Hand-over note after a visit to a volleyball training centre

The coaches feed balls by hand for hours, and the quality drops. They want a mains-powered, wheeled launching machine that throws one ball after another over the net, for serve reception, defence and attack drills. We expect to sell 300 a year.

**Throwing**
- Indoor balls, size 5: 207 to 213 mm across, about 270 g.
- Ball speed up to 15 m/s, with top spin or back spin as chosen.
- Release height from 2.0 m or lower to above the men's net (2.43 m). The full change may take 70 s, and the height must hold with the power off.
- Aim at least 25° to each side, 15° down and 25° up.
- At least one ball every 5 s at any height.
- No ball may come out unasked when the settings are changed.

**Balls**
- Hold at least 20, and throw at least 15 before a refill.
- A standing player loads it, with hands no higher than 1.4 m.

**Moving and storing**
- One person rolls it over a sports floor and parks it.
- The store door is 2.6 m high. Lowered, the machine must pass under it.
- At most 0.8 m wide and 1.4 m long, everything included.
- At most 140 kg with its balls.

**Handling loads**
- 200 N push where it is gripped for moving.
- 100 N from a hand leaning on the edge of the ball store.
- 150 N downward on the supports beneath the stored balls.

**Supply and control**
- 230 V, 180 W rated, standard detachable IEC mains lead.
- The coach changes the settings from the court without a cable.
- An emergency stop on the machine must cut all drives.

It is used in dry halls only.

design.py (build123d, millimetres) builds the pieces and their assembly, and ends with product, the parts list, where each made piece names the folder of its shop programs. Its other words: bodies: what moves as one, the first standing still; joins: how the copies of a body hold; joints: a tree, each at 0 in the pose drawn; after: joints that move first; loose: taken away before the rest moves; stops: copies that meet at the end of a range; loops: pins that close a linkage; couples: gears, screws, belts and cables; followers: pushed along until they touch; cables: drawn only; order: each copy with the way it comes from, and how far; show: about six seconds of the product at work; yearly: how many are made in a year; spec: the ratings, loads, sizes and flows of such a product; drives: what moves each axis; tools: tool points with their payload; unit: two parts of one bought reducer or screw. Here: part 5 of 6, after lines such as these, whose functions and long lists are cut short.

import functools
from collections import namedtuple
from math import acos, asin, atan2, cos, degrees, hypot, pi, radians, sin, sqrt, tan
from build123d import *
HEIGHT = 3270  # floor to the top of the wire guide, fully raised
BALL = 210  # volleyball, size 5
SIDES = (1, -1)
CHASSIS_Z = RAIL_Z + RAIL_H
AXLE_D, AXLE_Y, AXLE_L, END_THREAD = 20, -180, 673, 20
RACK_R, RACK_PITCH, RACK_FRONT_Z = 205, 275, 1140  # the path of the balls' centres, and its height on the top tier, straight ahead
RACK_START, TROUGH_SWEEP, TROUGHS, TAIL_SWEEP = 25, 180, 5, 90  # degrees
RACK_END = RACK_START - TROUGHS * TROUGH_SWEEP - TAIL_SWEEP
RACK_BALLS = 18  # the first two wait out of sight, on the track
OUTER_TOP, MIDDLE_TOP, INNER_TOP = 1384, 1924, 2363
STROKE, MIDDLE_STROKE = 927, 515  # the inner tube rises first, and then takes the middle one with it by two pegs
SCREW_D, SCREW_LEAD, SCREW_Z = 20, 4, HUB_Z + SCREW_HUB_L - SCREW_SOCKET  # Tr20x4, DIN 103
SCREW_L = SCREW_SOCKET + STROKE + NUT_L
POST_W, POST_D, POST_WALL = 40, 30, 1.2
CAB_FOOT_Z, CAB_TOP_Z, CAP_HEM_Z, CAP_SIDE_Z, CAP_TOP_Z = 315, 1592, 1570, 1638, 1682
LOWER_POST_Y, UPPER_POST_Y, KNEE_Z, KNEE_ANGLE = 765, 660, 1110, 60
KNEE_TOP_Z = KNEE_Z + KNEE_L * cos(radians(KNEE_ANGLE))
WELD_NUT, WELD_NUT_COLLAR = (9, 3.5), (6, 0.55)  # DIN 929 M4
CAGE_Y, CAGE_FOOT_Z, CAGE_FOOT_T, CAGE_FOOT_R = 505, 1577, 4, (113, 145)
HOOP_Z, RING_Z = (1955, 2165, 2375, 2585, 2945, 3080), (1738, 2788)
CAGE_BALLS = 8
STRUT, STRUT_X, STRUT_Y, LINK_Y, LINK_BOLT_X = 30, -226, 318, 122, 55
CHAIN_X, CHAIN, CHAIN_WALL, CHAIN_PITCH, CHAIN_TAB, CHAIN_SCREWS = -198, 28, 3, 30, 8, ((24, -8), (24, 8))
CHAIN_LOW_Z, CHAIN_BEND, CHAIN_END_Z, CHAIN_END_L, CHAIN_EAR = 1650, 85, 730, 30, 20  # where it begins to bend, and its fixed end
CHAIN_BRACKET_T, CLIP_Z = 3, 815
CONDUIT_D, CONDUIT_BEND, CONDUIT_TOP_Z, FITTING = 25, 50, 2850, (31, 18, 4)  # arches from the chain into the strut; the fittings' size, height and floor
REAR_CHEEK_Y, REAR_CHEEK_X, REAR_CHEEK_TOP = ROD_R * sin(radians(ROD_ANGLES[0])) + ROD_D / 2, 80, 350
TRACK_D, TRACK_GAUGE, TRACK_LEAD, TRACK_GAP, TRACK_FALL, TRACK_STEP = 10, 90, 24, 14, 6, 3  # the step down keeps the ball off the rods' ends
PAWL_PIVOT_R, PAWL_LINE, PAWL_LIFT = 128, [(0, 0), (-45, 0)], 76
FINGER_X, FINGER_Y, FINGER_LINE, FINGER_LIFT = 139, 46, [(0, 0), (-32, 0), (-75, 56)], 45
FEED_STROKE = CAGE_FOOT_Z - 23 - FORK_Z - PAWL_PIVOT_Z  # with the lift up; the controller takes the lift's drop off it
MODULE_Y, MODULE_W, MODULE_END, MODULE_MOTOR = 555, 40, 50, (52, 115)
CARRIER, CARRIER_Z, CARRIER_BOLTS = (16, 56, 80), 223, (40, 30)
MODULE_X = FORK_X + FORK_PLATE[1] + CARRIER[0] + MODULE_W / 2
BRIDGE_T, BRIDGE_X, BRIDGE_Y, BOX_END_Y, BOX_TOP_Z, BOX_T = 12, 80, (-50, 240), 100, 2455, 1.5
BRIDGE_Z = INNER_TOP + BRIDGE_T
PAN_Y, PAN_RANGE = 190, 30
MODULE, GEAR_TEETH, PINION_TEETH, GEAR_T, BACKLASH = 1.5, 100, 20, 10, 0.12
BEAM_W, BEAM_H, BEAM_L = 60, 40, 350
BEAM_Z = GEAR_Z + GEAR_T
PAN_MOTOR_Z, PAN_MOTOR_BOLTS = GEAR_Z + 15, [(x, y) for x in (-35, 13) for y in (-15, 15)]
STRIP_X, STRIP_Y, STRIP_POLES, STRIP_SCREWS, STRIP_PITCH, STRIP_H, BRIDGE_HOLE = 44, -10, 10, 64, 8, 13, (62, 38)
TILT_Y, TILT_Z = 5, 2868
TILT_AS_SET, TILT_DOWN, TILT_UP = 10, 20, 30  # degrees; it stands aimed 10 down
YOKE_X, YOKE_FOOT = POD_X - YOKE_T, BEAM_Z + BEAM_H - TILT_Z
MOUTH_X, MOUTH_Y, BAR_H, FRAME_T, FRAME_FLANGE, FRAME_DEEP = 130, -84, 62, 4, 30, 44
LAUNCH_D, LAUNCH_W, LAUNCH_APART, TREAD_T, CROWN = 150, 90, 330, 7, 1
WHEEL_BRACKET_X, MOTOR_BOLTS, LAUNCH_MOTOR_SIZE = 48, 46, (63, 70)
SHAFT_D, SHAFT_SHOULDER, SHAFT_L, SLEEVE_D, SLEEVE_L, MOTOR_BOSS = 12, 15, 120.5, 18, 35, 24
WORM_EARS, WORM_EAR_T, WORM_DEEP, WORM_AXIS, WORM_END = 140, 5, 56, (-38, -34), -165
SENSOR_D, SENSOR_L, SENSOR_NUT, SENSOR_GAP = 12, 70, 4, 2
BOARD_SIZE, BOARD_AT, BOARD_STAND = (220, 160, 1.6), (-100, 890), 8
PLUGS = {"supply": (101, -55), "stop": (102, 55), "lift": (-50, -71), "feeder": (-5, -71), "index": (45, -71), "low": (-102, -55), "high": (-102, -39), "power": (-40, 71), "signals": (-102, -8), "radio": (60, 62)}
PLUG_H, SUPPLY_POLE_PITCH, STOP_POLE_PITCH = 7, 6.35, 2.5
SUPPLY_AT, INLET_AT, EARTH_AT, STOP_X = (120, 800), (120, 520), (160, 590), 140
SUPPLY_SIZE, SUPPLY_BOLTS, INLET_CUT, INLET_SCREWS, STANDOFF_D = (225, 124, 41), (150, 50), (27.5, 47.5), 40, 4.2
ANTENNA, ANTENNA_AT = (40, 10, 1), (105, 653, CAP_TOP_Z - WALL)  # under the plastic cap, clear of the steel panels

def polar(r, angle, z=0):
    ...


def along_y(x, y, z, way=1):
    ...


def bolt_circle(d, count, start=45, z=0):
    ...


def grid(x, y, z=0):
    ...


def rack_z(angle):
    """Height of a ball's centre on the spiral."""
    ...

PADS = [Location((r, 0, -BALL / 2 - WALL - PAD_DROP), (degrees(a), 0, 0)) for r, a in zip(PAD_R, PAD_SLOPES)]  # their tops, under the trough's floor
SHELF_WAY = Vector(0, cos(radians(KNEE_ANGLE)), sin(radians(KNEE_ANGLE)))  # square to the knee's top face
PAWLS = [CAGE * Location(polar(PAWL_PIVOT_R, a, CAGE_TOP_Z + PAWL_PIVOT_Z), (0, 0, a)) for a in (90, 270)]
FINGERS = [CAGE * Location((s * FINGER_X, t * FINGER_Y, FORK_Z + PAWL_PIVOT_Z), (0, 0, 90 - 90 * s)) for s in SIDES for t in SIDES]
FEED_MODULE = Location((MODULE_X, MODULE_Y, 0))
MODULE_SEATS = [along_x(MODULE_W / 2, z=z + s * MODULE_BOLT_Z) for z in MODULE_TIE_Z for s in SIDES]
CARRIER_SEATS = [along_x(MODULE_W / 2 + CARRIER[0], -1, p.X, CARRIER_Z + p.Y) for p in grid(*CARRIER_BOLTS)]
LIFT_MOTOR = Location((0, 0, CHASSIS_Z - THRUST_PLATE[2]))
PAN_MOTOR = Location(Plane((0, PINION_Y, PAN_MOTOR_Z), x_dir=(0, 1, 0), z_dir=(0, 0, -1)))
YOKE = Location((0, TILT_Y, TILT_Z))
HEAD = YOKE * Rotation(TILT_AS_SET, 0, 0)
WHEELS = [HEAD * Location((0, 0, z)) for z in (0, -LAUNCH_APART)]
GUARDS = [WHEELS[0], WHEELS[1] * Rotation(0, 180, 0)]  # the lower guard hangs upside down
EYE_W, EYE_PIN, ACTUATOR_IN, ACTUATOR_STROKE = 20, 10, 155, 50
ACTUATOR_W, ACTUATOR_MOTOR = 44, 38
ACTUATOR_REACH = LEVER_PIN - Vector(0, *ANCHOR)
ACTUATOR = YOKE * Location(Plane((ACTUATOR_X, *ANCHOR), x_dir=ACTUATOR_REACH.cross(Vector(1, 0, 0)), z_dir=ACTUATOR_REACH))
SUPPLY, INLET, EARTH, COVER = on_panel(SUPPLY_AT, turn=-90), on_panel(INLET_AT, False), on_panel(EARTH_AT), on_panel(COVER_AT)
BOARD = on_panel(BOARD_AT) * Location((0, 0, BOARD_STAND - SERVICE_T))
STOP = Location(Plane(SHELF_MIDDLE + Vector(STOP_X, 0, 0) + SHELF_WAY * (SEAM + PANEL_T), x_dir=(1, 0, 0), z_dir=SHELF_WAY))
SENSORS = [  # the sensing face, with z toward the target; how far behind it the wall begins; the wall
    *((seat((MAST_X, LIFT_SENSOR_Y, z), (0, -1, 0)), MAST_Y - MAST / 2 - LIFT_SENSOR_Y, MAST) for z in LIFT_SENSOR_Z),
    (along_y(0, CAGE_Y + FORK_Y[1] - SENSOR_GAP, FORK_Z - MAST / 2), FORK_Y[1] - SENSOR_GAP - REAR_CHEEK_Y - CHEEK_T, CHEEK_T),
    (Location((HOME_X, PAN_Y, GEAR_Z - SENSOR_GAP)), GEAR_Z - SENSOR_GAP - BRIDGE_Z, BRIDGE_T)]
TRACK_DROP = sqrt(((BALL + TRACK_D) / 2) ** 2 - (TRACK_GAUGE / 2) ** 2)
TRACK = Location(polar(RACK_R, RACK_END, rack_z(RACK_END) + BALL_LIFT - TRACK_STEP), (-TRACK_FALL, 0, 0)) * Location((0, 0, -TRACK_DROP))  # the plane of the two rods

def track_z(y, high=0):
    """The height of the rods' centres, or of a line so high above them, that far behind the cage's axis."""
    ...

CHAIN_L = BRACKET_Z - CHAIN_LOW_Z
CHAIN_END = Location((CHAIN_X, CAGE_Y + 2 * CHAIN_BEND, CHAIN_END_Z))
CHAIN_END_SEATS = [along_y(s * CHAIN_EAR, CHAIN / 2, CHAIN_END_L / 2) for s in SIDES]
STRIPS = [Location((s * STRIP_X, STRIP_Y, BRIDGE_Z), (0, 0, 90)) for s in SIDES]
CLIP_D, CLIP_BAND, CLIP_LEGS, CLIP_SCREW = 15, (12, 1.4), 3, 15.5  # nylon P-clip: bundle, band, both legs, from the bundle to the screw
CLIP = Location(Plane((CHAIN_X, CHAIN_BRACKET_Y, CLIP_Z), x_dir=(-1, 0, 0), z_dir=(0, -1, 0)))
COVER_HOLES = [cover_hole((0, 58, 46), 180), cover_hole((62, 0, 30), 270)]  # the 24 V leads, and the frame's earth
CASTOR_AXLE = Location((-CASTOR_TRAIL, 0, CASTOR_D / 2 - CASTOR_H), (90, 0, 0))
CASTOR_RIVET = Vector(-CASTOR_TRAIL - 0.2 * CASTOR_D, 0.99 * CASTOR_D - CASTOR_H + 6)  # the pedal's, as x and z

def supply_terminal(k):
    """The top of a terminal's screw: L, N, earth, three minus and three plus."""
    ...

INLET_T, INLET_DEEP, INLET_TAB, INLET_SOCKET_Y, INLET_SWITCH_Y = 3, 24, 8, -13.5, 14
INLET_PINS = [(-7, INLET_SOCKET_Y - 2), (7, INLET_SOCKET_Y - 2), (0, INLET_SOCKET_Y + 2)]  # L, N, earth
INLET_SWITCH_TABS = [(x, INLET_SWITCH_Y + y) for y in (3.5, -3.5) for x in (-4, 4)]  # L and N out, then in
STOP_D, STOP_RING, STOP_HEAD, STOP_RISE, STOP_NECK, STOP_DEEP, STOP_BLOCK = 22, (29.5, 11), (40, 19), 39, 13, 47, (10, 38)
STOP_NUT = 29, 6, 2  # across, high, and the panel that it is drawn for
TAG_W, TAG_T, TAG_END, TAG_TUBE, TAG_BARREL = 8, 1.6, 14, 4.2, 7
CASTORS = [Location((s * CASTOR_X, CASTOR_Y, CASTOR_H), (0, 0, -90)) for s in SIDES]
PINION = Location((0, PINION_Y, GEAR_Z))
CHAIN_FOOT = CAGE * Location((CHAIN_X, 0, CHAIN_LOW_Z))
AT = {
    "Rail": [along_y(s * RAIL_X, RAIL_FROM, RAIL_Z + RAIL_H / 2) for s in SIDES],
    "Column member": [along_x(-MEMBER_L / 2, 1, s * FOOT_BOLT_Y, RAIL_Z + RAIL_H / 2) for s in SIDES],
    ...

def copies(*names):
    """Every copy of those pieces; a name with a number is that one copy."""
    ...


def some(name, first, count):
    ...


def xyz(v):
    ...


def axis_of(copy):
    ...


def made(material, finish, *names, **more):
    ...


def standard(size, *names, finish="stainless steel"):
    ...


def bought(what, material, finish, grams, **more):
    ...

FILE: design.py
def tapped(d, pitch, starts, way, male=False):
    return [{"male": male, "d": d, "pitch": pitch, "from": xyz(p), "to": xyz(Vector(p) + Vector(way))} for p in starts]


def join(kind, firsts, seconds):
    return [[a, b, kind] for a in copies(*firsts) for b in copies(*seconds)]


def pair(kind, firsts, seconds):
    return [[a, b, kind] for a, b in zip(copies(*firsts), copies(*seconds))]


def hinge(name, on, moves, place, axis=None, **more):
    return {"name": name, "type": "hinge", "on": on, "moves": moves, "at": xyz(place), "axis": xyz(axis or Plane(place).z_dir), **more}


def put(way, travel, *names):
    return [{"put": copies(*names), "from": xyz(way), "travel": travel}]


def put_each(way, travel, *names):
    return [step for c in copies(*names) for step in put(way, travel, c)]


def drive_in(travel, *names):
    """Screws, nuts and washers, each along its own axis."""
    ways = {}
    for c in copies(*names):
        ways.setdefault(tuple(axis_of(c)), []).append(c)
    return [step for way, group in ways.items() for step in put(way, travel, *group)]


def first(*names):
    return [{"put": copies(*names)}]


def group(name, *steps):
    return [{"group": name, "steps": sum(steps, [])}]


def by_path(name, *path):
    return [{"put": copies(name), "path": [xyz(p) for p in path]}]


def reach_in(travel, way_out, *names):
    """Screws that are brought in from elsewhere before they are driven."""
    return [step for c in copies(*names) for step in by_path(c, Vector(axis_of(c)) * travel, *way_out)]


ABOVE, BELOW, FRONT, BACK, RIGHT, LEFT = (0, 0, 1), (0, 0, -1), (0, -1, 0), (0, 1, 0), (1, 0, 0), (-1, 0, 0)
HEAD_FRONT = Plane(HEAD).y_dir * -1
HANDS = {1: ("Right", RIGHT), 2: ("Left", LEFT)}
STEEL, SHEET, STAINLESS, ALUMINIUM, ACETAL = "mild steel S235", "steel DC01", "stainless steel 304", "aluminium 6061-T6", "acetal (POM)"
BLACK, YELLOW, BLUE, POLISHED, RUBBER = "black paint", "#f2d416", "#1546b4", "polished stainless steel", "black rubber"
CASTOR = "swivel castor with brake, 75 x 25 PU, plate 77 x 67, 75 kg"
SCREW_SET = "trapezoidal lead screw Tr20x4 x 990, one end cross-drilled and one tapped M8, with flanged bronze nut"
LIFT_DRIVE = "worm gear motor 24 V 80 W, 240 rpm, 1.6 N m, with Hall encoder"
FEEDER_DRIVE = "belt-driven linear module 40 x 40, stroke 1270, 750 mm/s, 85 N, with gear motor 24 V 80 W and Hall encoder"
PAN_DRIVE = "worm gear motor 24 V 15 W, 30 rpm, 1.8 N m, 58 x 40, shaft 8 mm, with Hall encoder"
TILT_DRIVE = "electric linear actuator 24 V 40 W, 1500 N, 6 mm/s, stroke 50, with potentiometer and end switches"
LAUNCH_DRIVE = "permanent-magnet DC motor 24 V 70 W, 3000 rpm, 0.22 N m, long keyed shaft, with Hall speed sensor"
UNIT, BIG_UNIT = "flange bearing unit KFL001, shaft 12, bolts 48 apart", "flange bearing unit KFL003, shaft 17, bolts 56 apart"
THRUST = "thrust ball bearing 51104, 20 x 35 x 10"
MAINS = "IEC appliance inlet with switch and fuse, C14, 10 A, screwed, fuse T6.3 A"
PSU, STOP_BUTTON = "enclosed power supply 24 V 600 W, 25 A, 225 x 124 x 41", "emergency stop button 22 mm, 40 mm head, twist release, 2 NC"
SHOW_FEED, FORK_UNDER_BALL = 1000, 12
END_HOLE = tapped(5, 0.8, [(0, 0, SHAFT_L)], (0, 0, -14))
CAGE_UPRIGHTS, PIVOT = ("Rear tube", "Front tube", "Cage wire"), ("Pawl sleeve", "Pawl screw", "Pawl nut")
FLAPS = [(f"{side} pawl", "carriage", f"Pawl-{k}", "Cage foot-1", PAWL_LIFT) for k, side in enumerate(("rear", "front"), 1)]  # joint, its body, the piece, what it lies on, its lift
FLAPS += [(f"finger {k}", "fork", f"Feeder finger-{k}", f"Fork arm-{(k + 1) // 2}", FINGER_LIFT) for k in range(1, len(FINGERS) + 1)]


def post_steps(k, *fittings):
    hand, _ = HANDS[k]
    return group(f"{hand} post", first(f"Post foot-{k}"), put(ABOVE, 20, f"{hand} lower post"), put(ABOVE, 60, f"Post knee-{k}"), put(ABOVE, 60, f"{hand} upper post"),
                 put((0, 1, 1), 60, f"Handle-{k}"), *fittings) + by_path(f"@{hand} post", (0, -40, 0), (0, 0, 250))


def pawl_steps(name, first_pivot):
    """A pawl or finger goes in with its sleeve."""
    steps = []
    for k, copy in enumerate(copies(name), first_pivot):
        steps += group(f"pivot {k}", first(copy), drive_in(20, f"Pawl sleeve-{k}")) + put(ABOVE, 30, f"@pivot {k}") + drive_in(35, f"Pawl screw-{k}") + drive_in(10, f"Pawl nut-{k}")
    return steps


def wheel_steps(k):
    guard, over = ("Upper guard", "Lower guard")[k - 1], Plane(GUARDS[k - 1])
    return (group(f"wheel {k}", first(f"Wheel hub-{k}"), put(RIGHT, 100, f"Wheel tread-{k}"))
            + group(f"wheel bearing {k}", first(f"Bearing bracket-{k}"), put(RIGHT, 40, f"Flange bearing-{k}", f"Bearing ring-{k}"),
                    drive_in(20, *some("Bearing bolt", 2 * k - 1, 2)), drive_in(10, *some("Bearing nut", 2 * k - 1, 2)))
            + group(f"guard {k}", first(guard), put(over.x_dir, 20, f"{guard} side-1"), put(over.x_dir * -1, 20, f"{guard} side-2"))
            + group(f"wheel unit {k}", first(f"Launch motor-{k}", f"Launch shaft-{k}"), put(RIGHT, 130, f"Motor bracket-{k}"), drive_in(130, *some("Launch motor screw", 4 * k - 3, 4)),
                    drive_in(10, f"Key-{k}"), put(RIGHT, 130, f"@wheel {k}"), put(RIGHT, 60, f"Shaft sleeve-{k}"), put(RIGHT, 40, f"@wheel bearing {k}"),
                    drive_in(10, f"End washer-{k}"), drive_in(20, f"End screw-{k}"), put(HEAD_FRONT, 20, f"Mouth bar-{k}"), drive_in(20, *some("Bar screw", 8 * k - 7, 4)),
                    by_path(f"@guard {k}", HEAD_FRONT, over.z_dir * 150), drive_in(20, *some("Guard screw", 2 * k - 1, 2))))


def pod_steps(k):
    hand, way = HANDS[k]
    inward = Vector(way) * -1
    return (group(f"{hand} cover", first(f"{hand} pod"), put(inward, 100, *some("Pod post", 2 * k - 1, 2), f"Pod leg post-{k}"))
            + put(way, 100, f"@{hand} cover") + reach_in(25, [(0, -400, 0)], f"Pod screw-{3 * k - 2}") + reach_in(25, [(0, 0, 170), (0, -500, 0)], f"Pod screw-{3 * k - 1}") + drive_in(25, f"Pod screw-{3 * k}"))


def trough_steps(k):
    """Each comes in from the front, over the arms; the rear ones then slide half a turn down the spiral."""
    name, count = (f"Trough-{k}", 8) if k <= TROUGHS else ("Tail trough-1", 4)
    way = [(0, 0, 130), polar(400, RACK_START - 90), (0, 0, 1500)]
    steps = by_path(name, *way) if k % 2 else [{**step, "lead": RACK_PITCH, "at": [0, 0, 0]} for step in by_path(name, (0, 0, RACK_PITCH / 2), *way)]
    return steps + drive_in(15, *some("Trough screw", 8 * k - 7, count))


def ball_steps(k, place):
    """Laid on the top tier, a ball rolls down to its place; those in the cage are dropped in past the ramp wire."""
    way = [place.position]
    if k > RACK_BALLS:
        way += [Vector(0, CAGE_Y + y, z) for y, z in ((0, 3100), (-12, 3150), (-40, 3220), (-40, HEIGHT + BALL)) if z > place.position.Z]
    else:
        way += [Vector(0, CAGE_Y - BALL, track_z(-BALL, TRACK_DROP + 2))] * (k == 1)
        way += [polar(RACK_R, a, rack_z(a) + 15) for a in range(RACK_END, -40, 30) if rack_z(a) > place.position.Z - 3]
        way += [way[-1] + Vector(0, 0, BALL), way[-1] + Vector(0, -BALL, BALL)]
    return by_path(f"Volleyball-{k}", *(b - a for a, b in zip(way, way[1:])))


# The cable ties that hold the runs to the frame, and the leads' own plugs, aren't drawn

def spot(place, *point):
    return (place * Location(point)).position


def cable(d, finish, *way):
    """Straight runs between corners, bent at four diameters where there is room; a name says which body holds the corners after it, a number their radius."""
    corners, radii, body, bend = [], [], "frame", 4 * d
    for item in way:
        if isinstance(item, str):
            body = item
        elif isinstance(item, int):
            bend = item
        else:
            corners.append((body, Vector(item)))
            radii.append(bend)
    runs = [b[1] - a[1] for a, b in zip(corners, corners[1:])]
    room = [r.length / (1.02 if k in (0, len(runs) - 1) else 2.02) for k, r in enumerate(runs)]
    through = [(*corners[0], runs[0])]
    for k, (body, point) in enumerate(corners[1:-1]):
        reach = min(radii[k + 1] * tan(radians(runs[k].get_angle(runs[k + 1]) / 2)), *room[k:k + 2])
        through += [(body, point + r.normalized() * s * reach, r) for r, s in zip(runs[k:k + 2], (-1, 1))]
    return {"d": d, "finish": finish, "through": [[b, xyz(p), xyz(r.normalized())] for b, p, r in through + [(*corners[-1], runs[-1])]]}


def alongside(line, aside):
    """The corners of a cable that lies beside a line, in one bundle with it."""
    line, aside = [Vector(p) for p in line], Vector(aside)
    ways = [(b - a).normalized() for a, b in zip(line, line[1:])]
    corners = []
    for point, a, b in zip(line, ways[:1] + ways, ways + ways[-1:]):
        aside -= a * (aside.dot(a + b) / a.dot(a + b))
        corners.append(point + aside)
    return corners


def lead(place, point, way):
    """A terminal, and the corner that the lead runs straight out to."""
    return [spot(place, *point), spot(place, *(Vector(point) + Vector(way)))]


def plug(name, out, pole=0):
    x, y = PLUGS[name]
    return lead(BOARD, (x, y + pole, BOARD_SIZE[2] + PLUG_H), (0, 0, out))


def supply_lead(k, out):
    return lead(SUPPLY, supply_terminal(k) + Vector(3, 0, -0.5), (out, 0, 0))


def inlet_lead(tab, out):
    return lead(INLET, (*tab, -INLET_DEEP - INLET_TAB), (0, 0, -out))


def earth_lead(k, out):
    return lead(AT["Ring terminal"][k], (TAG_END, 0, TAG_TUBE / 2), (out, 0, 0))


def sensor_lead(k, out):
    return lead(SENSORS[k][0], (0, 0, -SENSOR_L), (0, 0, -out))


def strip_lead(k, pole, z):
    """Down from that height to a pole of the power strip (0) or the signal strip (1)."""
    return lead(STRIPS[k], ((pole - (STRIP_POLES - 1) / 2) * STRIP_PITCH, 0, STRIP_H), (0, 0, z - BRIDGE_Z - STRIP_H))[::-1]


def level(corner, x=None, y=None, z=None):
    return Vector(*(old if new is None else new for old, new in zip(Vector(corner), (x, y, z))))


def mains_cables():
    cables = []
    for k, (colour, out) in enumerate((("brown plastic", 24), ("blue plastic", 18))):
        start, end = inlet_lead(INLET_SWITCH_TABS[k], out), supply_lead(k, 80)
        cables += [cable(2.4, colour, *inlet_lead(INLET_PINS[k], 12), *inlet_lead(INLET_SWITCH_TABS[k + 2], 12)[::-1]),
                   cable(2.4, colour, *start, level(start[1], x=end[1].X, z=end[1].Z - 40), *end[::-1])]
    start, tag = inlet_lead(INLET_PINS[2], 22), earth_lead(0, 45)
    cables += [cable(2.6, "green plastic", *start, level(start[1], x=tag[1].X), *tag[::-1]), cable(2.6, "green plastic", *earth_lead(1, 25), *supply_lead(2, 55)[::-1])]
    low_volts, earth = (spot(COVER * hole, 0, 0, 0) for hole in COVER_HOLES)
    start, end = earth_lead(2, earth.X - EARTH_AT[0] - TAG_END), earth_lead(3, 24)
    cables.append(cable(2.6, "green plastic", *start, level(earth, z=start[1].Z - 40), level(earth, z=earth.Z - 40), level(end[1], z=earth.Z - 100), *end[::-1]))
    for k, colour, s in ((3, "black plastic", -1), (6, "red plastic", 1)):
        (x, y), hole = PLUGS["supply"], low_volts + Vector(0, 0, 2 * s)
        start, end = supply_lead(k, 15), lead(BOARD, (x + 6, y + s * SUPPLY_POLE_PITCH / 2, BOARD_SIZE[2] + 6), (22 - 3 * s, 0, 0))
        turn = level(hole, x=end[1].X)
        cables.append(cable(3.8, colour, *start, level(hole, x=start[1].X), turn, level(turn, z=end[1].Z - 50), level(end[1], z=end[1].Z - 25), *end[::-1]))
    return cables


def cabinet_cables():
    cables = []
    for pole, (block, s) in enumerate((b, s) for b in SIDES for s in SIDES):
        end = lead(STOP, (block * STOP_BLOCK[0] / 2, s * (STOP_BLOCK[1] / 2 - 4), 8 - STOP_DEEP), (0, s * 20, 0))
        start = plug("stop", 0, (pole - 1.5) * STOP_POLE_PITCH)[0]
        cables.append(cable(1.8, "red plastic", start, level(start, y=end[1].Y), level(end[1], z=start.Z), *end[::-1]))
    floor_z = CHASSIS_Z + 20
    start, end = plug("lift", 35), lead(LIFT_MOTOR, (WORM_END, *WORM_AXIS), (-60, 0, 0))
    floor = level(start[1], x=end[1].X, z=floor_z)
    cables.append(cable(6.5, RUBBER, *start, level(start[1], x=floor.X), floor, level(floor, y=end[1].Y), *end[::-1]))
    start, end = plug("feeder", 65), lead(FEED_MODULE, (0, -MODULE_W / 2 - MODULE_MOTOR[1], CARRIER_Z - (CARRIER[2] + MODULE_END) / 2), (0, -25, 0))
    floor = level(start[1], x=MODULE_X + MODULE_W, z=floor_z)
    cables.append(cable(6.5, RUBBER, *start, level(floor, x=start[1].X), floor, level(floor, y=end[1].Y), *end[::-1]))
    start, end = plug("index", 85), sensor_lead(2, 30)
    floor = level(start[1], x=-REAR_CHEEK_X - 15, z=floor_z)
    cables.append(cable(4, RUBBER, *start, level(start[1], z=floor_z + 60), floor, level(floor, y=end[1].Y), level(end[1], z=floor_z), *end[::-1]))
    start, end = plug("radio", 0)[0], lead(AT["Antenna"][0], (15, 0, -ANTENNA[2]), (0, 0, -20))
    wall = level(end[1], y=UPPER_POST_Y + POST_D / 2 - 3, z=CAB_TOP_Z)
    cables.append(cable(1.2, RUBBER, start, level(start, y=wall.Y), level(wall, x=start.X, z=KNEE_TOP_Z + 60), level(wall, z=KNEE_TOP_Z + 60), wall, *end[::-1]))
    start, end = plug("low", 48), sensor_lead(0, 30)
    cables.append(cable(4, RUBBER, *start, level(end[1], y=start[1].Y), end[0]))
    start, end = plug("high", 30), sensor_lead(1, 30)
    return cables + [cable(4, RUBBER, *start, level(end[1], z=KNEE_Z - 60), *end[::-1])]


def trunk_cables():
    """From the board through the clip, round the chain's loop and up it, over the conduit and down the strut to the strips in the pan box."""
    hang, low, under_links = spot(CLIP, 0, 0, CLIP_D / 2 + CLIP_BAND[1]), CHAIN_END_Z - CHAIN_BEND - 10, INNER_TOP - STRUT - 48
    loop = [level(CHAIN_END.position, z=low), (CHAIN_X, CAGE_Y, low)]
    arch = [(CHAIN_X, CAGE_Y, CONDUIT_TOP_Z), (STRUT_X, STRUT_Y, CONDUIT_TOP_Z)]
    line = [hang, level(hang, z=CLIP_Z - 20), CHAIN_END.position + Vector(0, 0, CHAIN_END_L + 10), *loop, *arch,
            (STRUT_X, STRUT_Y, under_links), (-BRIDGE_HOLE[0], BRIDGE_HOLE[1], under_links), (-BRIDGE_HOLE[0], BRIDGE_HOLE[1], BRIDGE_Z)]
    ends = [spot(place, 0, 0, FITTING[2]) for place in AT["Conduit fitting"]]
    cables = [cable(CHAIN, "black plastic", CHAIN_END.position, CHAIN_BEND, *loop, "carriage", CHAIN_FOOT.position), cable(CONDUIT_D, "black plastic", "carriage", CONDUIT_BEND, ends[1], *arch, ends[0])]
    for k, (name, d, aside, pole, z) in enumerate((("power", 9, 3, 0, BOX_TOP_Z - 7), ("signals", 6, -4.5, 2, BOX_TOP_Z - 30))):
        start, run = plug(name, 0)[0], alongside(line, polar(aside, 0))
        down = [level(start, y=hang.Y), level(run[0], z=CLIP_Z + 45)] if k == 0 else [level(run[0], z=start.Z)]
        cables.append(cable(d, RUBBER, 32, start, *down, *run[1:3], CHAIN_BEND, *run[3:5], "carriage", CONDUIT_BEND, *run[5:7], 32, *run[7:-1], level(run[-1], z=z), *strip_lead(k, pole, z)))
    return cables


def head_cables():
    """From the strips, under the bridge, up the pan spindle and along the yoke's arms."""
    low, high, arm_x = INNER_TOP - STRUT - 45, BEAM_Z + BEAM_H + 28, YOKE_X - 3.5
    line = [(*BRIDGE_HOLE, BRIDGE_Z), (*BRIDGE_HOLE, low), (0, PAN_Y, low), (0, PAN_Y, high)]
    motor = lambda k, point, way: lead(WHEELS[k], point, way)[::-1]
    body_d, body_l = LAUNCH_MOTOR_SIZE
    tails = [
        (5, 0, 2, 35, -1, 142, ["head", spot(HEAD, -arm_x, 55, 0), *motor(0, (-104, body_d / 2, 0), (0, 55 - body_d / 2, 0))]),
        (5, 0, 1, 40, -1, 134, ["head", spot(HEAD, -arm_x, 50, -15), spot(HEAD, -arm_x, 0, -60), *motor(1, (-WHEEL_BRACKET_X - FRAME_T - body_l, 0, 0), (WHEEL_BRACKET_X + FRAME_T + body_l - arm_x, 0, 8))]),
        *((4, k, 3 + 3 * k, z, 1, y, ["actuator", *lead(ACTUATOR, (0.4 - ACTUATOR_MOTOR - ACTUATOR_W / 2, s * 4, 25), (-47, 0, 0))[::-1]]) for k, z, y, s in ((0, 25, 142, 1), (1, 48, 134, -1)))]
    cables = []
    for n, (d, strip, pole, rise, side, y, tail) in enumerate(tails):
        run, top = alongside(line, polar(4, (240, 150, 330, 60)[n])), BRIDGE_Z + STRIP_H + rise
        arm = Vector(side * arm_x, TILT_Y + y, high)
        cables.append(cable(d, RUBBER, "carriage", *strip_lead(strip, pole, top)[::-1], level(run[0], z=top), *run[1:3], "yoke", run[3], arm,
                            level(arm, z=TILT_Z - 75 if side > 0 else TILT_Z + 35 - 15 * n), *tail))
    home, hole = sensor_lead(3, 50), Vector(*BRIDGE_HOLE) + polar(6.5, 15)
    cables.append(cable(4, RUBBER, "carriage", *home, level(hole, z=home[1].Z), level(hole, z=BOX_TOP_Z - 18), *strip_lead(1, 5, BOX_TOP_Z - 18)))
    for k, s in enumerate(SIDES):  # the pan motor's supply, and its encoder
        start, end = lead(PAN_MOTOR, (-102, s * 6, -16.5), (-22, 0, 0)), strip_lead(k, 4 * (1 - k), PAN_MOTOR_Z + 16.5)
        cables.append(cable(3.5, RUBBER, "carriage", *start, *end))
    return cables


product = {
    "name": "Volleyball launching machine",
    "yearly": 300,
    "pieces": {
        **made(STEEL, BLACK, "Rail", "Column member", "Feeder member", "Crush sleeve", "Axle", "Castor pad", "Shell bracket", "Nose bracket", "Deck bracket", "Panel strap", "Clamp half", "Stay rod", "Stay plate",
               "Cage foot", "Cage lug", "Rear tube", "Front tube", "Cage wire", "Hoop", "Cage ring", "Guide half", "Picket", "Floor rail", "Deflector", "Ramp wire",
               "Cage bracket", "Strut", "Side link", "Cross link", "Link sleeve",
               "Beam", "Yoke arm", "Yoke rib", "Anchor post", "Anchor rib", "Right cheek", "Left cheek", "Mouth strip", "Mouth bar", "Motor bracket", "Bearing bracket"),
        **made(SHEET, BLACK, "Edge trim", "Pan box", "Upper guard", "Upper guard side", "Lower guard", "Lower guard side"),
        **made(SHEET, f"{YELLOW} paint", "Front panel", "Back panel", "Service panel"),
        **made(STEEL, "zinc steel", "Wheel spacer", "Motor hat", "Chute strip"),
        **made("steel C45", "blackened steel", "Screw hub", "Shaft sleeve", "Pan spindle", "Bearing spacer", "Pan pinion", "Drive pin", "Idle pin", "Tilt lever"),
        **made(STAINLESS, POLISHED, "Outer tube", "Middle tube", "Inner tube", "Right lower post", "Left lower post", "Post knee", "Right upper post", "Left upper post", "Handle"),

        **made(STAINLESS, "stainless steel", "Column foot", "Stop peg", "Top plug", "Post foot", "Lower tie", "Upper tie", "Guide mast", "Sensor mast", "Chain bracket",
               "Lower module tie", "Upper module tie", "Module plate", "Front cheek", "Rear cheek", "Feeder top", "Guide rod", "Rear rod", "Outer track", "Inner track", "Track guard", "Top guard",
               "Fork arm", "Fork bar", "Fork plate", "Pawl lug", "Pawl sleeve"),
        **made(ALUMINIUM, "aluminium", "Thrust plate", "Rack base", "Rack post", "Rack tie", "Rack arm", "Rack pad", "Pan gear", "Wheel hub"),
        **made(ALUMINIUM, "black anodised aluminium", "Bridge", "Pan housing"),
        **made("aluminium 5052-H32", f"{YELLOW} paint", "Hood"),
        **made(ACETAL, "black plastic", "Lower slider", "Upper slider", "Outer collar", "Middle collar", "Pawl", "Feeder finger", "Guide shoe"),
        **made("ABS", f"{BLUE} plastic", "Base shell", "Plinth", "Drum", "Trough", "Tail trough", "Cap"),
        **made("ABS", f"{YELLOW} plastic", "Right pod", "Left pod", "Pod post", "Pod leg post", "Chute"),
        **made("ABS V0", "grey plastic", "Mains cover"),
        **made("rubber NR", "#77706a rubber", "Wheel tread"),
        **made("FR4", "green", "Main board"),

        "Road wheel": bought("spoked wheel 200 x 45, polyurethane tyre, roller bearing 20, 150 kg", "polyurethane on pa6", "black rubber", 1000),
        "Castor plate": bought(CASTOR, "steel", "zinc steel", 153),
        "Castor fork": bought(CASTOR, "steel", "zinc steel", 232),
        "Castor pedal": bought(CASTOR, "steel", "zinc steel", 39),
        "Castor wheel": bought(CASTOR, "polyurethane on pa6", "black plastic", 87),
        "Lift motor": bought(LIFT_DRIVE, "aluminium and steel", "dark grey paint", 1700),
        "Lift shaft": bought(LIFT_DRIVE, "steel", "bright steel", 95),
        "Feeder rail": bought(FEEDER_DRIVE, "aluminium and steel", "aluminium", 2950, threads=[t for p in MODULE_SEATS for t in tapped(6, 1, [p.position], (-10, 0, 0))]),
        "Feeder slider": bought(FEEDER_DRIVE, "aluminium", "aluminium", 260, threads=[t for p in CARRIER_SEATS for t in tapped(5, 0.8, [p.position], (10, 0, 0))]),
        "Pan motor": bought(PAN_DRIVE, "zinc and steel", "zinc steel", 400, threads=tapped(4, 0.7, PAN_MOTOR_BOLTS, (0, 0, -7))),
        "Pan shaft": bought(PAN_DRIVE, "steel", "bright steel", 19),
        "Tilt actuator": bought(TILT_DRIVE, "aluminium and steel", "aluminium", 800),
        "Tilt rod": bought(TILT_DRIVE, "aluminium", "aluminium", 100),
        "Launch motor": bought(LAUNCH_DRIVE, "steel and ferrite", BLACK, 900, threads=tapped(5, 0.8, bolt_circle(MOTOR_BOLTS, 4), (0, 0, -9))),
        "Launch shaft": bought(LAUNCH_DRIVE, "steel", "bright steel", 210, threads=END_HOLE),
        "Central screw": bought(SCREW_SET, "steel C45", "bright steel", 2000, threads=tapped(8, 1.25, [(0, 0, SCREW_L)], (0, 0, -END_THREAD))),
        "Upper nut": bought(SCREW_SET, "bronze", "bronze", 290),
        "Thrust race": bought(THRUST, "bearing steel 100Cr6", "ground steel", 14.4),
        "Thrust balls": bought(THRUST, "bearing steel 100Cr6", "bright steel", 9.8),
        "Thrust washer": bought(THRUST, "bearing steel 100Cr6", "ground steel", 14.8),
        "Flange bearing": bought(UNIT, "zinc", "zinc steel", 55),
        "Bearing ring": bought(UNIT, "bearing steel 100Cr6", "ground steel", 22),
        "Tilt bearing": bought(BIG_UNIT, "zinc", "zinc steel", 85),
        "Tilt ring": bought(BIG_UNIT, "bearing steel 100Cr6", "ground steel", 40),
        "Key": bought("parallel key DIN6885 A 4 x 4 x 20, steel C45", "steel C45", "bright steel", 2.4),
        "Circlip": bought("shaft circlip DIN 471 25 x 1.2, groove 23.9 x 1.3", "spring steel", "blackened spring steel", 1.8, flexible=True),
        "Shoulder screw": bought("shoulder screw 10 x 20, M8, ISO 7379, 12.9", "alloy steel 12.9", "blackened steel", 27, threads=tapped(8, 1.25, [(0, 0, -3.1)], (0, 0, -9.9), True)),
        "Rivet nut": bought("blind rivet nut M5, flat head, sheet 0.5-3, steel", "steel", "zinc steel", 2, threads=tapped(5, 0.8, [(0, 0, -6.5)], (0, 0, -5.5))),
        "Weld nut": bought("hexagon weld nut DIN 929 M4, unplated", "steel", "bright steel", 1.1, threads=tapped(4, 0.7, [(0, 0, 0)], (0, 0, WELD_NUT[1]))),
        **dict.fromkeys(("Axle washer", "Stop washer", "Tilt washer"), bought("large washer ISO7093 M8, 24 x 2", "steel", "blackened steel", 6)),
        "End washer": bought("large washer ISO7093 M5, 15 x 1", "steel", "zinc steel", 1.2),
        "Beam plug": bought("tube end plug for tube 60 x 40 x 1-3", "polyethylene", "black plastic", 14),
        "Arm plug": bought("ribbed end plug for round tube 20 x 2", "polyethylene", "black plastic", 1.5),
        "Cage plug": bought("ribbed end plug for round tube 16 x 1", "polyethylene", "black plastic", 1.1),
        "Rod plug": bought("ribbed end plug for round tube 12 x 1", "polyethylene", "black plastic", 0.7),
        "Strut plug": bought("tube end plug for tube 30 x 30 x 2.5-4, with an 18 mm cable hole", "polyethylene", "black plastic", 6),
        "Cable clip": bought("nylon P-clip 15 mm, 12 wide, M5, black", "pa6", "black plastic", 1.6),
        "Antenna": bought("self-adhesive antenna 2.4 GHz, 40 x 10, with U.FL lead", "FR4", "black plastic", 1),
        "Grommet": bought("push-in rubber grommet for a 20 mm hole, 20 x 15, 3 mm panel", "rubber", "black rubber", 2, flexible=True),
        "Cable bush": bought("push-in cable bush for a 20 mm hole, bore 18", "pa6", "black plastic", 0.7),
        "Conduit fitting": bought("snap-in fitting for corrugated conduit 25, for a 20 mm hole", "pa6", "black plastic", 7),
        "Cable chain": bought("cable drag chain 22 x 22, bend radius 85, 2.35 m, with its moving end bracket", "pa6", "black plastic", 700,
                              threads=tapped(4, 0.7, [(x, y, CHAIN_L - CHAIN_TAB) for x, y in CHAIN_SCREWS], (0, 0, CHAIN_TAB))),
        "Chain end": bought("fixed end bracket for a cable drag chain 22 x 22", "pa6", "black plastic", 14, threads=tapped(4, 0.7, [p.position for p in CHAIN_END_SEATS], (0, -CHAIN_TAB, 0))),
        "Sensor": bought("inductive proximity sensor M12 x 70, NPN, 10-30 V, 4 mm on all metals", "nickel-plated brass", "nickel", 35, threads=tapped(SENSOR_D, 1, [(0, 0, 0)], (0, 0, -SENSOR_L), True)),
        "Sensor nut": bought("panel nut M12 x 1, 17 across flats, 4 thick", "nickel-plated brass", "nickel", 4, threads=tapped(SENSOR_D, 1, [(0, 0, 0)], (0, 0, SENSOR_NUT))),
        "Terminal strip": bought("terminal strip, 10 poles, 2.5 mm2, 450 V, 24 A", "brass in pa6", "white plastic", 23),
        "Power supply": bought(PSU, "aluminium", "aluminium", 980, threads=tapped(4, 0.7, grid(*SUPPLY_BOLTS), (0, 0, 4))),
        "Terminal cover": bought(PSU, "PC", "clear", 2.6),
        "Mains inlet": bought(MAINS, "pa6", "black plastic", 28),
        "Mains rocker": bought(MAINS, "pa6", "red plastic", 1.5),
        "Ring terminal": bought("bare ring terminal 2.5 mm2, M4", "copper, tinned", "tin", 1.2),
        "Stop body": bought(STOP_BUTTON, "pa6", "black plastic", 14, threads=tapped(STOP_D, 1.5, [(0, 0, 0)], (0, 0, -STOP_NECK), True)),
        "Stop head": bought(STOP_BUTTON, "pa6", "red plastic", 14),
        "Stop nut": bought(STOP_BUTTON, "pa6", "black plastic", 4, threads=tapped(STOP_D, 1.5, [(0, 0, -STOP_NUT[2])], (0, 0, -STOP_NUT[1]))),
        "Stop contacts": bought(STOP_BUTTON, "pa6", "black plastic", 28),
        "Volleyball": bought("volleyball, size 5", "rubber", "#f0e6a0 rubber", 270, prop=True),

        # Every screw in a tapped hole of the lift, the feeder, the pan unit and the head goes in with thread locker, which isn't listed
        **standard("BEARING 6005", "Outer ring", "Inner ring", finish="ground steel"),
        **standard("ISO7380 M3x6", "Board screw"),
        **standard("ISO7380 M3x8", "Tube screw"),
        **standard("ISO7380 M4x5", "Supply screw"),
        **standard("ISO7380 M4x6", "Strap screw", "Hood screw", "Guard screw"),
        **standard("ISO7380 M4x8", "Shell screw", "Earth screw", "Clip screw", "Pan motor screw", "Box screw", "Bar screw", "Cap screw"),
        **standard("ISO7380 M4x10", "Chain end screw"),
        **standard("ISO7380 M4x12", "Chain screw", "Shoe screw"),
        **standard("ISO7380 M5x6", "Stay screw"),
        **standard("ISO7380 M5x8", "Trough screw", "Pin screw"),
        **standard("ISO7380 M5x10", "Launch motor screw"),
        **standard("ISO7380 M5x12", "End screw", "Chute screw"),
        **standard("ISO7380 M5x16", "Feeder screw", "Bearing bolt"),
        **standard("ISO7380 M6x12", "Module screw", "Bearing screw"),
        **standard("ISO7380 M6x16", "Thrust screw"),
        **standard("ISO7380 M8x12", "Castor screw"),
        **standard("ISO7380 M8x16", "Axle screw", "Stop screw", "Tilt screw"),
        **standard("ISO4762 M2.5x12", "Strip screw"),
        **standard("ISO4762 M4x10", "Hat screw"),
        **standard("ISO4762 M5x12", "Lift motor screw", "Fork screw"),
        **standard("ISO4762 M5x30", "Pawl screw"),
        **standard("ISO4762 M6x16", "Clamp screw", "Housing screw"),
        **standard("ISO4762 M6x20", "Spindle screw", "Upper nut screw"),
        **standard("ISO4762 M6x25", "Pinch screw"),
        **standard("ISO4762 M8x20", "Bridge screw"),
        **standard("ISO4762 M8x40", "Link bolt"),
        **standard("ISO4762 M8x50", "Foot bolt"),
        **standard("ISO4762 M8x65", "Column bolt"),
        **standard("ISO10642 M3x8", "Inlet screw"),
        **standard("ISO4026 M4x6", "Pinion screw"),
        **standard("ISO4026 M6x10", "Lift set screw"),
        **standard("ISO2338 5x8", "Pin dowel"),
        **standard("ISO2338 6x30", "Cross pin"),
        **standard("TAPPING 4.2x9.5", "Trim screw", "Back screw", "Drum screw"),
        **standard("TAPPING 4.2x16", "Pod screw"),
        **standard("ISO4032 M3", "Inlet nut"),
        **standard("ISO10511 M4", "Earth nut", "Cover nut"),
        **standard("ISO7040 M5", "Pawl nut", "Bearing nut"),
        **standard("ISO7040 M6", "Clamp nut"),
        **standard("ISO7040 M8", "Rack nut"),
        **standard("ISO7089 M4", "Supply washer", "Clip washer"),
        **standard("STANDOFF M3x8", "Standoff"),
        **standard("STUD M4x12", "Earth stud", "Cover stud"),
    },
    "bodies": {
        "frame": copies("Rail"),
        "lift screw": copies("Central screw", "Screw hub", "Cross pin", "Stop washer", "Stop screw", "Lift shaft", "Thrust washer", "Lift set screw"),
        "thrust balls": copies("Thrust balls"),
        "middle tube": copies("Middle tube", "Stop peg", "Middle collar", "Lower slider", *some("Tube screw", 5, 8)),
        "carriage": copies("Inner tube", "Top plug", "Upper slider", "Upper nut", "Upper nut screw", *some("Tube screw", 1, 4),
                           "Cage foot", "Guide shoe", "Shoe screw", "Cage lug", *[c for n in PIVOT for c in some(n, 1, 2)],
                           *CAGE_UPRIGHTS, "Cage plug", "Hoop", "Cage ring", "Guide half", "Picket", "Floor rail", "Deflector", "Ramp wire", *some("Volleyball", RACK_BALLS + 1, CAGE_BALLS),
                           "Cage bracket", "Conduit fitting", "Cable bush", "Strut", "Strut plug", "Side link", "Cross link", "Link sleeve", "Link bolt", "Cable chain", "Chain screw",
                           "Bridge", "Bridge screw", "Pan housing", "Housing screw", "Outer ring", "Motor hat", "Hat screw", "Pan motor", "Pan motor screw",
                           "Terminal strip", "Strip screw", "Pan box", "Box screw", "Sensor-4", *some("Sensor nut", 7, 2)),
        "pinion": copies("Pan pinion", "Pan shaft", "Pinion screw"),
        "yoke": copies("Beam", "Pan spindle", "Inner ring", "Bearing spacer", "Circlip", "Pan gear", "Spindle screw", "Beam plug", "Grommet", "Yoke arm", "Yoke rib", "Anchor post", "Anchor rib",
                       "Hood", "Hood screw", "Right pod", "Left pod", "Pod post", "Pod leg post", "Pod screw", "Tilt bearing", "Bearing screw", "Shoulder screw-1"),
        "head": copies("Right cheek", "Left cheek", "Mouth strip", "Mouth bar", "Bar screw", "Upper guard", "Upper guard side", "Lower guard", "Lower guard side", "Guard screw", "Motor bracket", "Bearing bracket", "Launch motor", "Launch motor screw", "Chute", "Chute strip", "Chute screw",
                       "Flange bearing", "Bearing bolt", "Bearing nut", "Drive pin", "Idle pin", "Pin screw", "Pin dowel", "Tilt lever", "Pinch screw", "Shoulder screw-2",
                       "Tilt ring", "Tilt washer", "Tilt screw"),
        "actuator": copies("Tilt actuator"),
        "actuator rod": copies("Tilt rod"),
        **{f"{level} wheel": [f"{n}-{k}" for n in ("Wheel hub", "Wheel tread", "Launch shaft", "Key", "Shaft sleeve", "Bearing ring", "End washer", "End screw")] for k, level in enumerate(("upper", "lower"), 1)},
        "fork": copies("Feeder slider", "Fork arm", "Fork bar", "Fork plate", "Fork screw", "Pawl lug", *[c for n in PIVOT for c in some(n, 3, 4)]),
        "fed ball": ["Volleyball-1"],
        **{name: [copy] for name, _, copy, _, _ in FLAPS},
        **{f"{hand.lower()} {name.lower()}": [f"{name}-{k}"] for k, (hand, _) in HANDS.items() for name in ("Road wheel", "Castor fork", "Castor wheel", "Castor pedal")},
    },
    "joins": [  # the welds are MIG on mild steel, TIG on stainless and aluminium
        *join("weld", ["Rail"], ["Column member", "Feeder member", "Axle"]),
        *pair("weld", ["Rail"] * 3, ["Castor pad", "Deck bracket", "Panel strap"]),
        *pair("weld", ["Column member-1", "Column member-2"] * 2 + ["Rail-1"] * 2 + ["Rail-2"] * 2, ["Crush sleeve"]),
        *pair("crimp", ["Feeder member"] * 2, ["Rivet nut"]),  # set blind, after the frame is coated
        *pair("weld", ["Rail"] * 4, ["Shell bracket"]),
        *join("weld", ["Axle"], ["Nose bracket"]),
        *join("glue", ["Drum"], ["Base shell"]),
        *pair("glue", ["Trough"], [*some("Trough", 2, TROUGHS - 1), "Tail trough"]),
        *join("weld", ["Outer tube"], ["Column foot"]),
        *join("weld", ["Rack post"], ["Rack base", "Rack tie"]),
        *pair("weld", ["Rack post"] * 3, ["Rack arm"]),
        *pair("weld", [arm for arm in copies("Rack arm") for _ in PADS], ["Rack pad"]),
        *join("press", ["Screw hub"], ["Cross pin"]),
        *join("weld", ["Middle tube"], ["Stop peg"]),
        *join("weld", ["Inner tube"], ["Top plug"]),
        *join("weld", ["Stay rod"], ["Clamp half-1", "Stay plate"]),
        *pair("weld", ["Right lower post", "Left lower post"] * 2, ["Post foot", "Post knee"]),
        *pair("weld", ["Right upper post", "Left upper post"] * 2, ["Post knee", "Handle"]),
        *pair("weld", ["Post knee"], ["Handle"]),
        *pair("weld", ["Left lower post", "Left upper post"], ["Lower tie", "Upper tie"]),
        *join("weld", ["Guide mast", "Sensor mast"], ["Lower tie", "Upper tie"]),
        *join("weld", ["Lower tie"], ["Chain bracket"]),
        *pair("weld", ["Right lower post", "Right upper post", "Module plate"], ["Lower module tie", "Upper module tie"] * 2),
        *join("weld", ["Front panel"], ["Weld nut"]),  # by their projections
        *join("glue", ["Cap"], ["Antenna"]),
        *join("press", ["Service panel"], ["Standoff", "Earth stud", "Cover stud"]),  # self-clinching
        *join("weld", ["Feeder top"], ["Front cheek", "Guide rod"]),
        *join("weld", ["Front cheek"], ["Outer track", "Inner track", "Track guard", "Top guard"]),
        *join("weld", ["Feeder top-1"], ["Top guard"]),
        *join("weld", ["Rear cheek"], ["Outer track", "Inner track", "Rear rod"]),
        *join("weld", ["Fork bar"], ["Fork arm"]),
        *join("weld", ["Fork arm-1"], ["Fork plate", *some("Pawl lug", 1, 4)]),
        *join("weld", ["Fork arm-2"], some("Pawl lug", 5, 4)),
        *join("weld", CAGE_UPRIGHTS, ["Cage foot", "Hoop", "Cage ring"]),  # crossed wires by resistance, the rest by MIG
        *join("weld", ["Cage foot"], ["Cage lug"]),
        *join("weld", ["Ramp wire"], [f"Hoop-{len(HOOP_Z)}", "Deflector"]),
        *join("weld", ["Rear tube"], ["Guide half-1", "Guide half-3", "Deflector"]),
        *pair("weld", ["Guide half-1", "Guide half-3"], ["Guide half-2", "Guide half-4"]),
        *join("weld", some("Picket", 1, 2), ["Guide half-1", "Guide half-3"]),
        *join("weld", copies("Picket")[2:], ["Guide half-2", "Guide half-4"]),
        *pair("weld", ["Floor rail"], ["Front tube-2", "Front tube-1"]),
        *join("weld", ["Floor rail"], ["Guide half-2"]),
        *join("weld", ["Cage bracket"], ["Cage ring-2", "Strut"]),
        *join("weld", ["Side link"], ["Strut", "Cross link"]),
        *join("weld", ["Cross link"], ["Link sleeve"]),
        *join("snap", ["Cage bracket"], ["Conduit fitting"]),
        *join("press", ["Bridge"], ["Cable bush"]),  # held by barbs that aren't drawn
        *pair("press", ["Rack arm", "Rear rod", "Guide rod", "Rear tube", "Front tube", "Strut", "Beam", "Beam"], ["Arm plug", "Rod plug", "Cage plug", "Strut plug", "Beam plug"]),  # held by ribs that aren't drawn
        *join("press", ["Pan housing"], ["Outer ring"]),
        *join("press", ["Pan spindle"], ["Inner ring"]),
        *join("weld", ["Beam"], ["Yoke arm", "Yoke rib"]),
        *pair("weld", ["Yoke arm", "Yoke arm-1", "Yoke arm-1", "Anchor post"], ["Yoke rib", "Anchor post", "Anchor rib", "Anchor rib"]),
        *pair("weld", ["Right cheek", "Left cheek"], ["Mouth strip"]),
        *join("weld", ["Upper guard"], ["Upper guard side"]),
        *join("weld", ["Lower guard"], ["Lower guard side"]),
        *join("press", ["Right cheek"], ["Pin dowel"]),
        *join("clamp", ["Tilt lever"], ["Drive pin"]),
        *join("glue", ["Right pod"], [*some("Pod post", 1, 2), "Pod leg post-1"]),
        *join("glue", ["Left pod"], [*some("Pod post", 3, 2), "Pod leg post-2"]),
        *pair("glue", ["Wheel tread"], ["Wheel hub"]),
    ],
    "joints": [
        {"name": "lift", "type": "slide", "on": "frame", "moves": "carriage", "at": [0, 0, INNER_TOP], "axis": ABOVE, "range": [-STROKE, 0], "after": {"fed ball": 0}},
        {"name": "middle tube", "type": "slide", "on": "frame", "moves": "middle tube", "at": [0, 0, OUTER_TOP], "axis": ABOVE, "range": [-MIDDLE_STROKE, 0]},
        hinge("lift screw", "frame", "lift screw", AT["Central screw"][0]),
        hinge("thrust balls", "frame", "thrust balls", AT["Thrust balls"][0]),
        hinge("pan", "carriage", "yoke", AT["Pan spindle"][0], range=[-PAN_RANGE, PAN_RANGE]),
        hinge("pinion", "carriage", "pinion", PINION),
        hinge("tilt", "yoke", "head", YOKE, LEFT, range=[TILT_AS_SET - TILT_DOWN, TILT_AS_SET + TILT_UP]),
        hinge("actuator", "yoke", "actuator", ACTUATOR, RIGHT),
        {"name": "actuator rod", "type": "slide", "on": "actuator", "moves": "actuator rod", "at": xyz(ACTUATOR), "axis": axis_of("Tilt actuator-1"),
         "range": [round(ACTUATOR_IN + out - ACTUATOR_REACH.length, 2) for out in (0, ACTUATOR_STROKE)]},
        hinge("upper wheel", "head", "upper wheel", WHEELS[0], LEFT),
        hinge("lower wheel", "head", "lower wheel", WHEELS[1], RIGHT),
        {"name": "feeder", "type": "slide", "on": "frame", "moves": "fork", "at": [MODULE_X, MODULE_Y, CARRIER_Z], "axis": ABOVE, "range": [0, FEED_STROKE]},
        {"name": "fed ball", "type": "slide", "on": "frame", "moves": "fed ball", "at": xyz(AT["Volleyball"][0]), "axis": ABOVE, "range": [0, SHOW_FEED], "loose": True},
        *[hinge(name, body, name, place, Plane(place).y_dir, range=[0, lift], holds_by="load") for (name, body, _, _, lift), place in zip(FLAPS, PAWLS + FINGERS)],
        *[joint for (k, (hand, _)), wheel, castor in zip(HANDS.items(), AT["Road wheel"], CASTORS) for side in [hand.lower()] for joint in (
            hinge(f"{side} road wheel", "frame", f"{side} road wheel", wheel),
            hinge(f"{side} castor fork", "frame", f"{side} castor fork", castor),
            hinge(f"{side} castor wheel", f"{side} castor fork", f"{side} castor wheel", castor * CASTOR_AXLE),
            hinge(f"{side} castor pedal", f"{side} castor fork", f"{side} castor pedal", castor * along_y(CASTOR_RIVET.X, 0, CASTOR_RIVET.Y, -1),
                  range=[0, 15], holds_by=[f"Castor pedal-{k}", f"Castor fork-{k}"]))],
    ],
    "stops": [
        {"joint": "lift", "at": 0, "between": ["Upper nut-1", "Stop washer-1"]},
        {"joint": "lift", "at": -STROKE, "between": ["Upper nut-1", "Screw hub-1"]},
        {"joint": "middle tube", "at": -MIDDLE_STROKE, "between": ["Lower slider-1", "Column foot-1"]},
        *[{"joint": "feeder", "at": at, "between": ["Feeder slider-1", "Feeder rail-1"]} for at in (0, FEED_STROKE)],
        *[{"joint": name, "at": at, "between": [copy, floor]} for name, _, copy, floor, lift in FLAPS for at in (0, lift)],
    ],
    "followers": [{"joint": "middle tube", "between": ["Stop peg-1", "Upper slider-1"], "toward": -1}],
    "loops": [{"between": ["actuator rod", "head"], "at": xyz(AT["Tilt rod"][0]), "axis": RIGHT}],
    "couples": [
        {"follows": "lift screw", "drive": "lift", "ratio": -360 / SCREW_LEAD, "between": ["Central screw-1", "Upper nut-1"], "unit": True},
        {"follows": "pinion", "drive": "pan", "ratio": -GEAR_TEETH / PINION_TEETH, "between": ["Pan pinion-1", "Pan gear-1"]},
    ],
    "drives": [  # the peaks lie within the current limit that each drive's bridge has; a wheel takes its peak for the second after each shot
        {"joint": "lift", "by": ["Lift motor-1", "Lift shaft-1"], "rated": 800, "peak": 1200, "speed": 16},
        {"joint": "pan", "by": ["Pan motor-1", "Pan shaft-1"], "rated": 8.5, "peak": 15, "speed": 30},
        {"joint": "tilt", "by": ["Tilt actuator-1", "Tilt rod-1"], "rated": 74, "peak": 82, "speed": 6},
        {"joint": "upper wheel", "by": ["Launch motor-1", "Launch shaft-1"], "rated": 0.22, "peak": 0.3, "speed": 18000},
        {"joint": "lower wheel", "by": ["Launch motor-2", "Launch shaft-2"], "rated": 0.22, "peak": 0.3, "speed": 18000},
        {"joint": "feeder", "by": ["Feeder rail-1", "Feeder slider-1"], "rated": 85, "peak": 135, "speed": 750},
    ],
    "tools": [{"on": "Chute-1", "at": xyz(HEAD * Location((0, 0, -LAUNCH_APART / 2))), "payload_kg": 0.28}],
    # 230 V: inlet with fuse and two-pole switch, to the supply's L and N; earth to its own stud on the service panel, and from there to the supply and the frame.
    # The seats of the earth stud, the earth screw, the foot bolts and the panels' screws are masked when the pieces are coated.
    # 24 V, 25 A: supply to the board's J1. Logic and sensors take it through F2 (1 A); the drives through F1 (25 A) and relays K1 and K2 in series.
    # Each of the stop button's two contacts (J2) feeds one of these coils. Opening them also turns the big bridges off, and drops K3 to K5, which take the wheels and the feeder
    # off their bridges and brake them. After a stop the controller closes the relays only on a new start command, K1 first, and K2 once a resistor has charged the capacitors.
    # 5 V, 0.5 A (U2): controller, Hall sensors, tilt potentiometer. 3.3 V, 0.1 A (U3): the remote control's radio, with its antenna under the cap.
    # Lift motor, 3.4 A: U4, J3, with its encoder. Feeder motor, 3.4 A: U5, J4, with its encoder. Fork home, low and high sensors: J5, J6, J7.
    # Power trunk, J8, to the right strip: upper and lower launch motors, 3.7 A each (U8, U9, fused by F3, F4); pan motor, 0.6 A (U6); tilt actuator, 1.7 A (U7).
    # U4, U5, U8 and U9 limit the current to 5.5 A and report it, so a jam stops or reverses the drive. The lift and the feeder never run together.
    # Signal trunk, J9, to the left strip: pan encoder, home sensor, tilt potentiometer, and the wheels' speed sensors, whose cores run in the motors' cables.
    # The worm gears and screws lock themselves, so these have no brakes.
    "cables": mains_cables() + cabinet_cables() + trunk_cables() + head_cables(),
    "order": [
        *first("Rail-1"), *put(LEFT, 20, "Column member", "Feeder member"), *put(LEFT, 20, "Rail-2"), *put(ABOVE, 50, "Crush sleeve"),
        *put(BELOW, 40, "Axle", "Castor pad", "Shell bracket"), *put(ABOVE, 20, "Nose bracket"), *put(ABOVE, 30, "Deck bracket", "Panel strap", "Rivet nut"),
        *drive_in(70, "Wheel spacer"), *drive_in(60, "Road wheel"), *drive_in(10, "Axle washer"), *drive_in(20, "Axle screw"),
        *put(ABOVE, 150, "Base shell"), *put(ABOVE, 300, "Plinth"), *drive_in(15, "Shell screw"), *put(ABOVE, 50, "Drum"), *drive_in(15, "Drum screw"),

        *group("carrier tube", first("Inner tube"), put(ABOVE, 20, "Top plug")),
        *group("pegged tube", first("Middle tube"), put(RIGHT, 15, "Stop peg-1"), put(LEFT, 15, "Stop peg-2")),
        *group("stages", first("Central screw", "Upper nut"), put(BELOW, 30, "Screw hub"), drive_in(40, "Cross pin"), drive_in(10, "Stop washer"), drive_in(20, "Stop screw"),
               put(ABOVE, 60, "Upper slider"), drive_in(30, "Upper nut screw"), put(ABOVE, 40, "@carrier tube"), drive_in(15, *some("Tube screw", 1, 4)),
               put(ABOVE, 1700, "@pegged tube"), put(BELOW, 600, "Lower slider"), drive_in(15, *some("Tube screw", 5, 4))),
        *group("rack", first("Rack base"), put(ABOVE, 20, "Rack post"), put(ABOVE, 20, "Rack tie"), drive_in(20, "Rack arm"), drive_in(10, "Rack pad"), drive_in(15, "Arm plug")),
        *group("column", first("Column foot"), put(ABOVE, 20, "Outer tube"), put(ABOVE, 1250, "@rack"), put(ABOVE, 1250, "@stages"), put(ABOVE, 1020, "Outer collar"), drive_in(15, *some("Tube screw", 13, 4)),
               put(ABOVE, 480, "Middle collar"), drive_in(15, *some("Tube screw", 9, 4))),
        *put(ABOVE, 600, "@column"), *drive_in(70, "Column bolt"),
        *[step for k, place in enumerate(AT["Rack nut"], 1) for step in reach_in(20, [(place.position.X, 0, 0), (0, 0, 2400)], f"Rack nut-{k}")],
        *group("thrust", first("Thrust plate"), put(ABOVE, 20, "Thrust race", "Thrust balls", "Thrust washer")), *put(BELOW, 60, "@thrust"), *drive_in(20, "Thrust screw"),
        *put(BELOW, 120, "Lift motor", "Lift shaft"), *drive_in(20, "Lift motor screw"), *reach_in(110, [(0, 0, 2400)], "Lift set screw"),

        *group("feeder", first("Front cheek"), put(BACK, 30, "Feeder top"), put(BACK, 20, "Guide rod"), put(LEFT, 15, "Track guard"), put(BELOW, 25, "Top guard"),
               *[by_path(name, Vector(-s * TRACK_GAUGE / 2, 0, TRACK_DROP) / 3, Plane(TRACK).y_dir * -400) for s, name in zip(SIDES, ("Outer track", "Inner track"))],
               put(Plane(TRACK).y_dir, 20, "Rear cheek"), put(FRONT, 20, "Rear rod"),
               put(BACK, 80, "Sensor-3"), drive_in(70, *some("Sensor nut", 5, 2)), drive_in(15, "Rod plug")),
        *by_path("@feeder", (0, 0, 10), (0, 120, 0), (0, 0, 2300)), *drive_in(25, "Feeder screw"),
        *[step for k in range(TROUGHS + 1, 0, -1) for step in trough_steps(k)],

        *post_steps(1, put(LEFT, 20, "Lower module tie", "Upper module tie"), put(LEFT, 20, "Module plate"), put(ABOVE, 10, "Ring terminal-4"), drive_in(15, "Earth screw")),
        *post_steps(2, put(FRONT, 20, "Lower tie", "Upper tie"), put(RIGHT, 20, "Guide mast", "Sensor mast"), *[by_path(f"Sensor-{k}", (0, 39, 0), (60, 0, 0)) for k in (1, 2)],
                    reach_in(38, [(60, 0, 0)], "Sensor nut-2", "Sensor nut-4"), reach_in(20, [(60, 0, 0)], "Sensor nut-1", "Sensor nut-3"), put(ABOVE, 20, "Chain bracket"), put(FRONT, 20, "Chain end"), drive_in(15, "Chain end screw"),
                    drive_in(20, "Cable clip"), drive_in(10, "Clip washer"), drive_in(15, "Clip screw")),
        *drive_in(120, "Foot bolt"),
        *group("fork", first("Fork bar"), put(FRONT, 20, "Fork arm"), put(RIGHT, 20, "Fork plate"), put(ABOVE, 20, "Pawl lug"), pawl_steps("Feeder finger", 3)),
        *group("shuttle", first("Feeder rail", "Feeder slider"), put(LEFT, 30, "@fork"), drive_in(20, "Fork screw")),
        *put(ABOVE, 1600, "@shuttle"), *drive_in(20, "Module screw"),
        *[step for k in HANDS for step in put(BELOW, 30, *(f"Castor {n}-{k}" for n in ("plate", "fork", "pedal", "wheel")))],
        *[step for k, place in enumerate(AT["Castor screw"]) for step in reach_in(16, [level(place.position - CASTORS[k // 4].position, y=0, z=0), (0, 0, -100)], f"Castor screw-{k + 1}")],
        *group("stay", first("Clamp half-1"), put(BACK, 20, "Stay rod"), put(BACK, 20, "Stay plate")),
        *by_path("@stay", (0, 55, 0), (0, 0, 1200)), *put(FRONT, 60, "Clamp half-2"), *drive_in(20, "Clamp screw"), *drive_in(15, "Clamp nut"),
        *group("front", first("Front panel"), drive_in(10, "Weld nut")), *put(ABOVE, 1400, "@front"), *drive_in(15, "Stay screw", "Strap screw"), *put(RIGHT, 20, "Edge trim-1"), *put(LEFT, 20, "Edge trim-2"), *drive_in(15, "Trim screw"),
        *group("back", first("Back panel"), put(SHELF_WAY, 30, "Stop body", "Stop head"), put_each(SHELF_WAY * -1, 20, "Stop nut", "Stop contacts")),
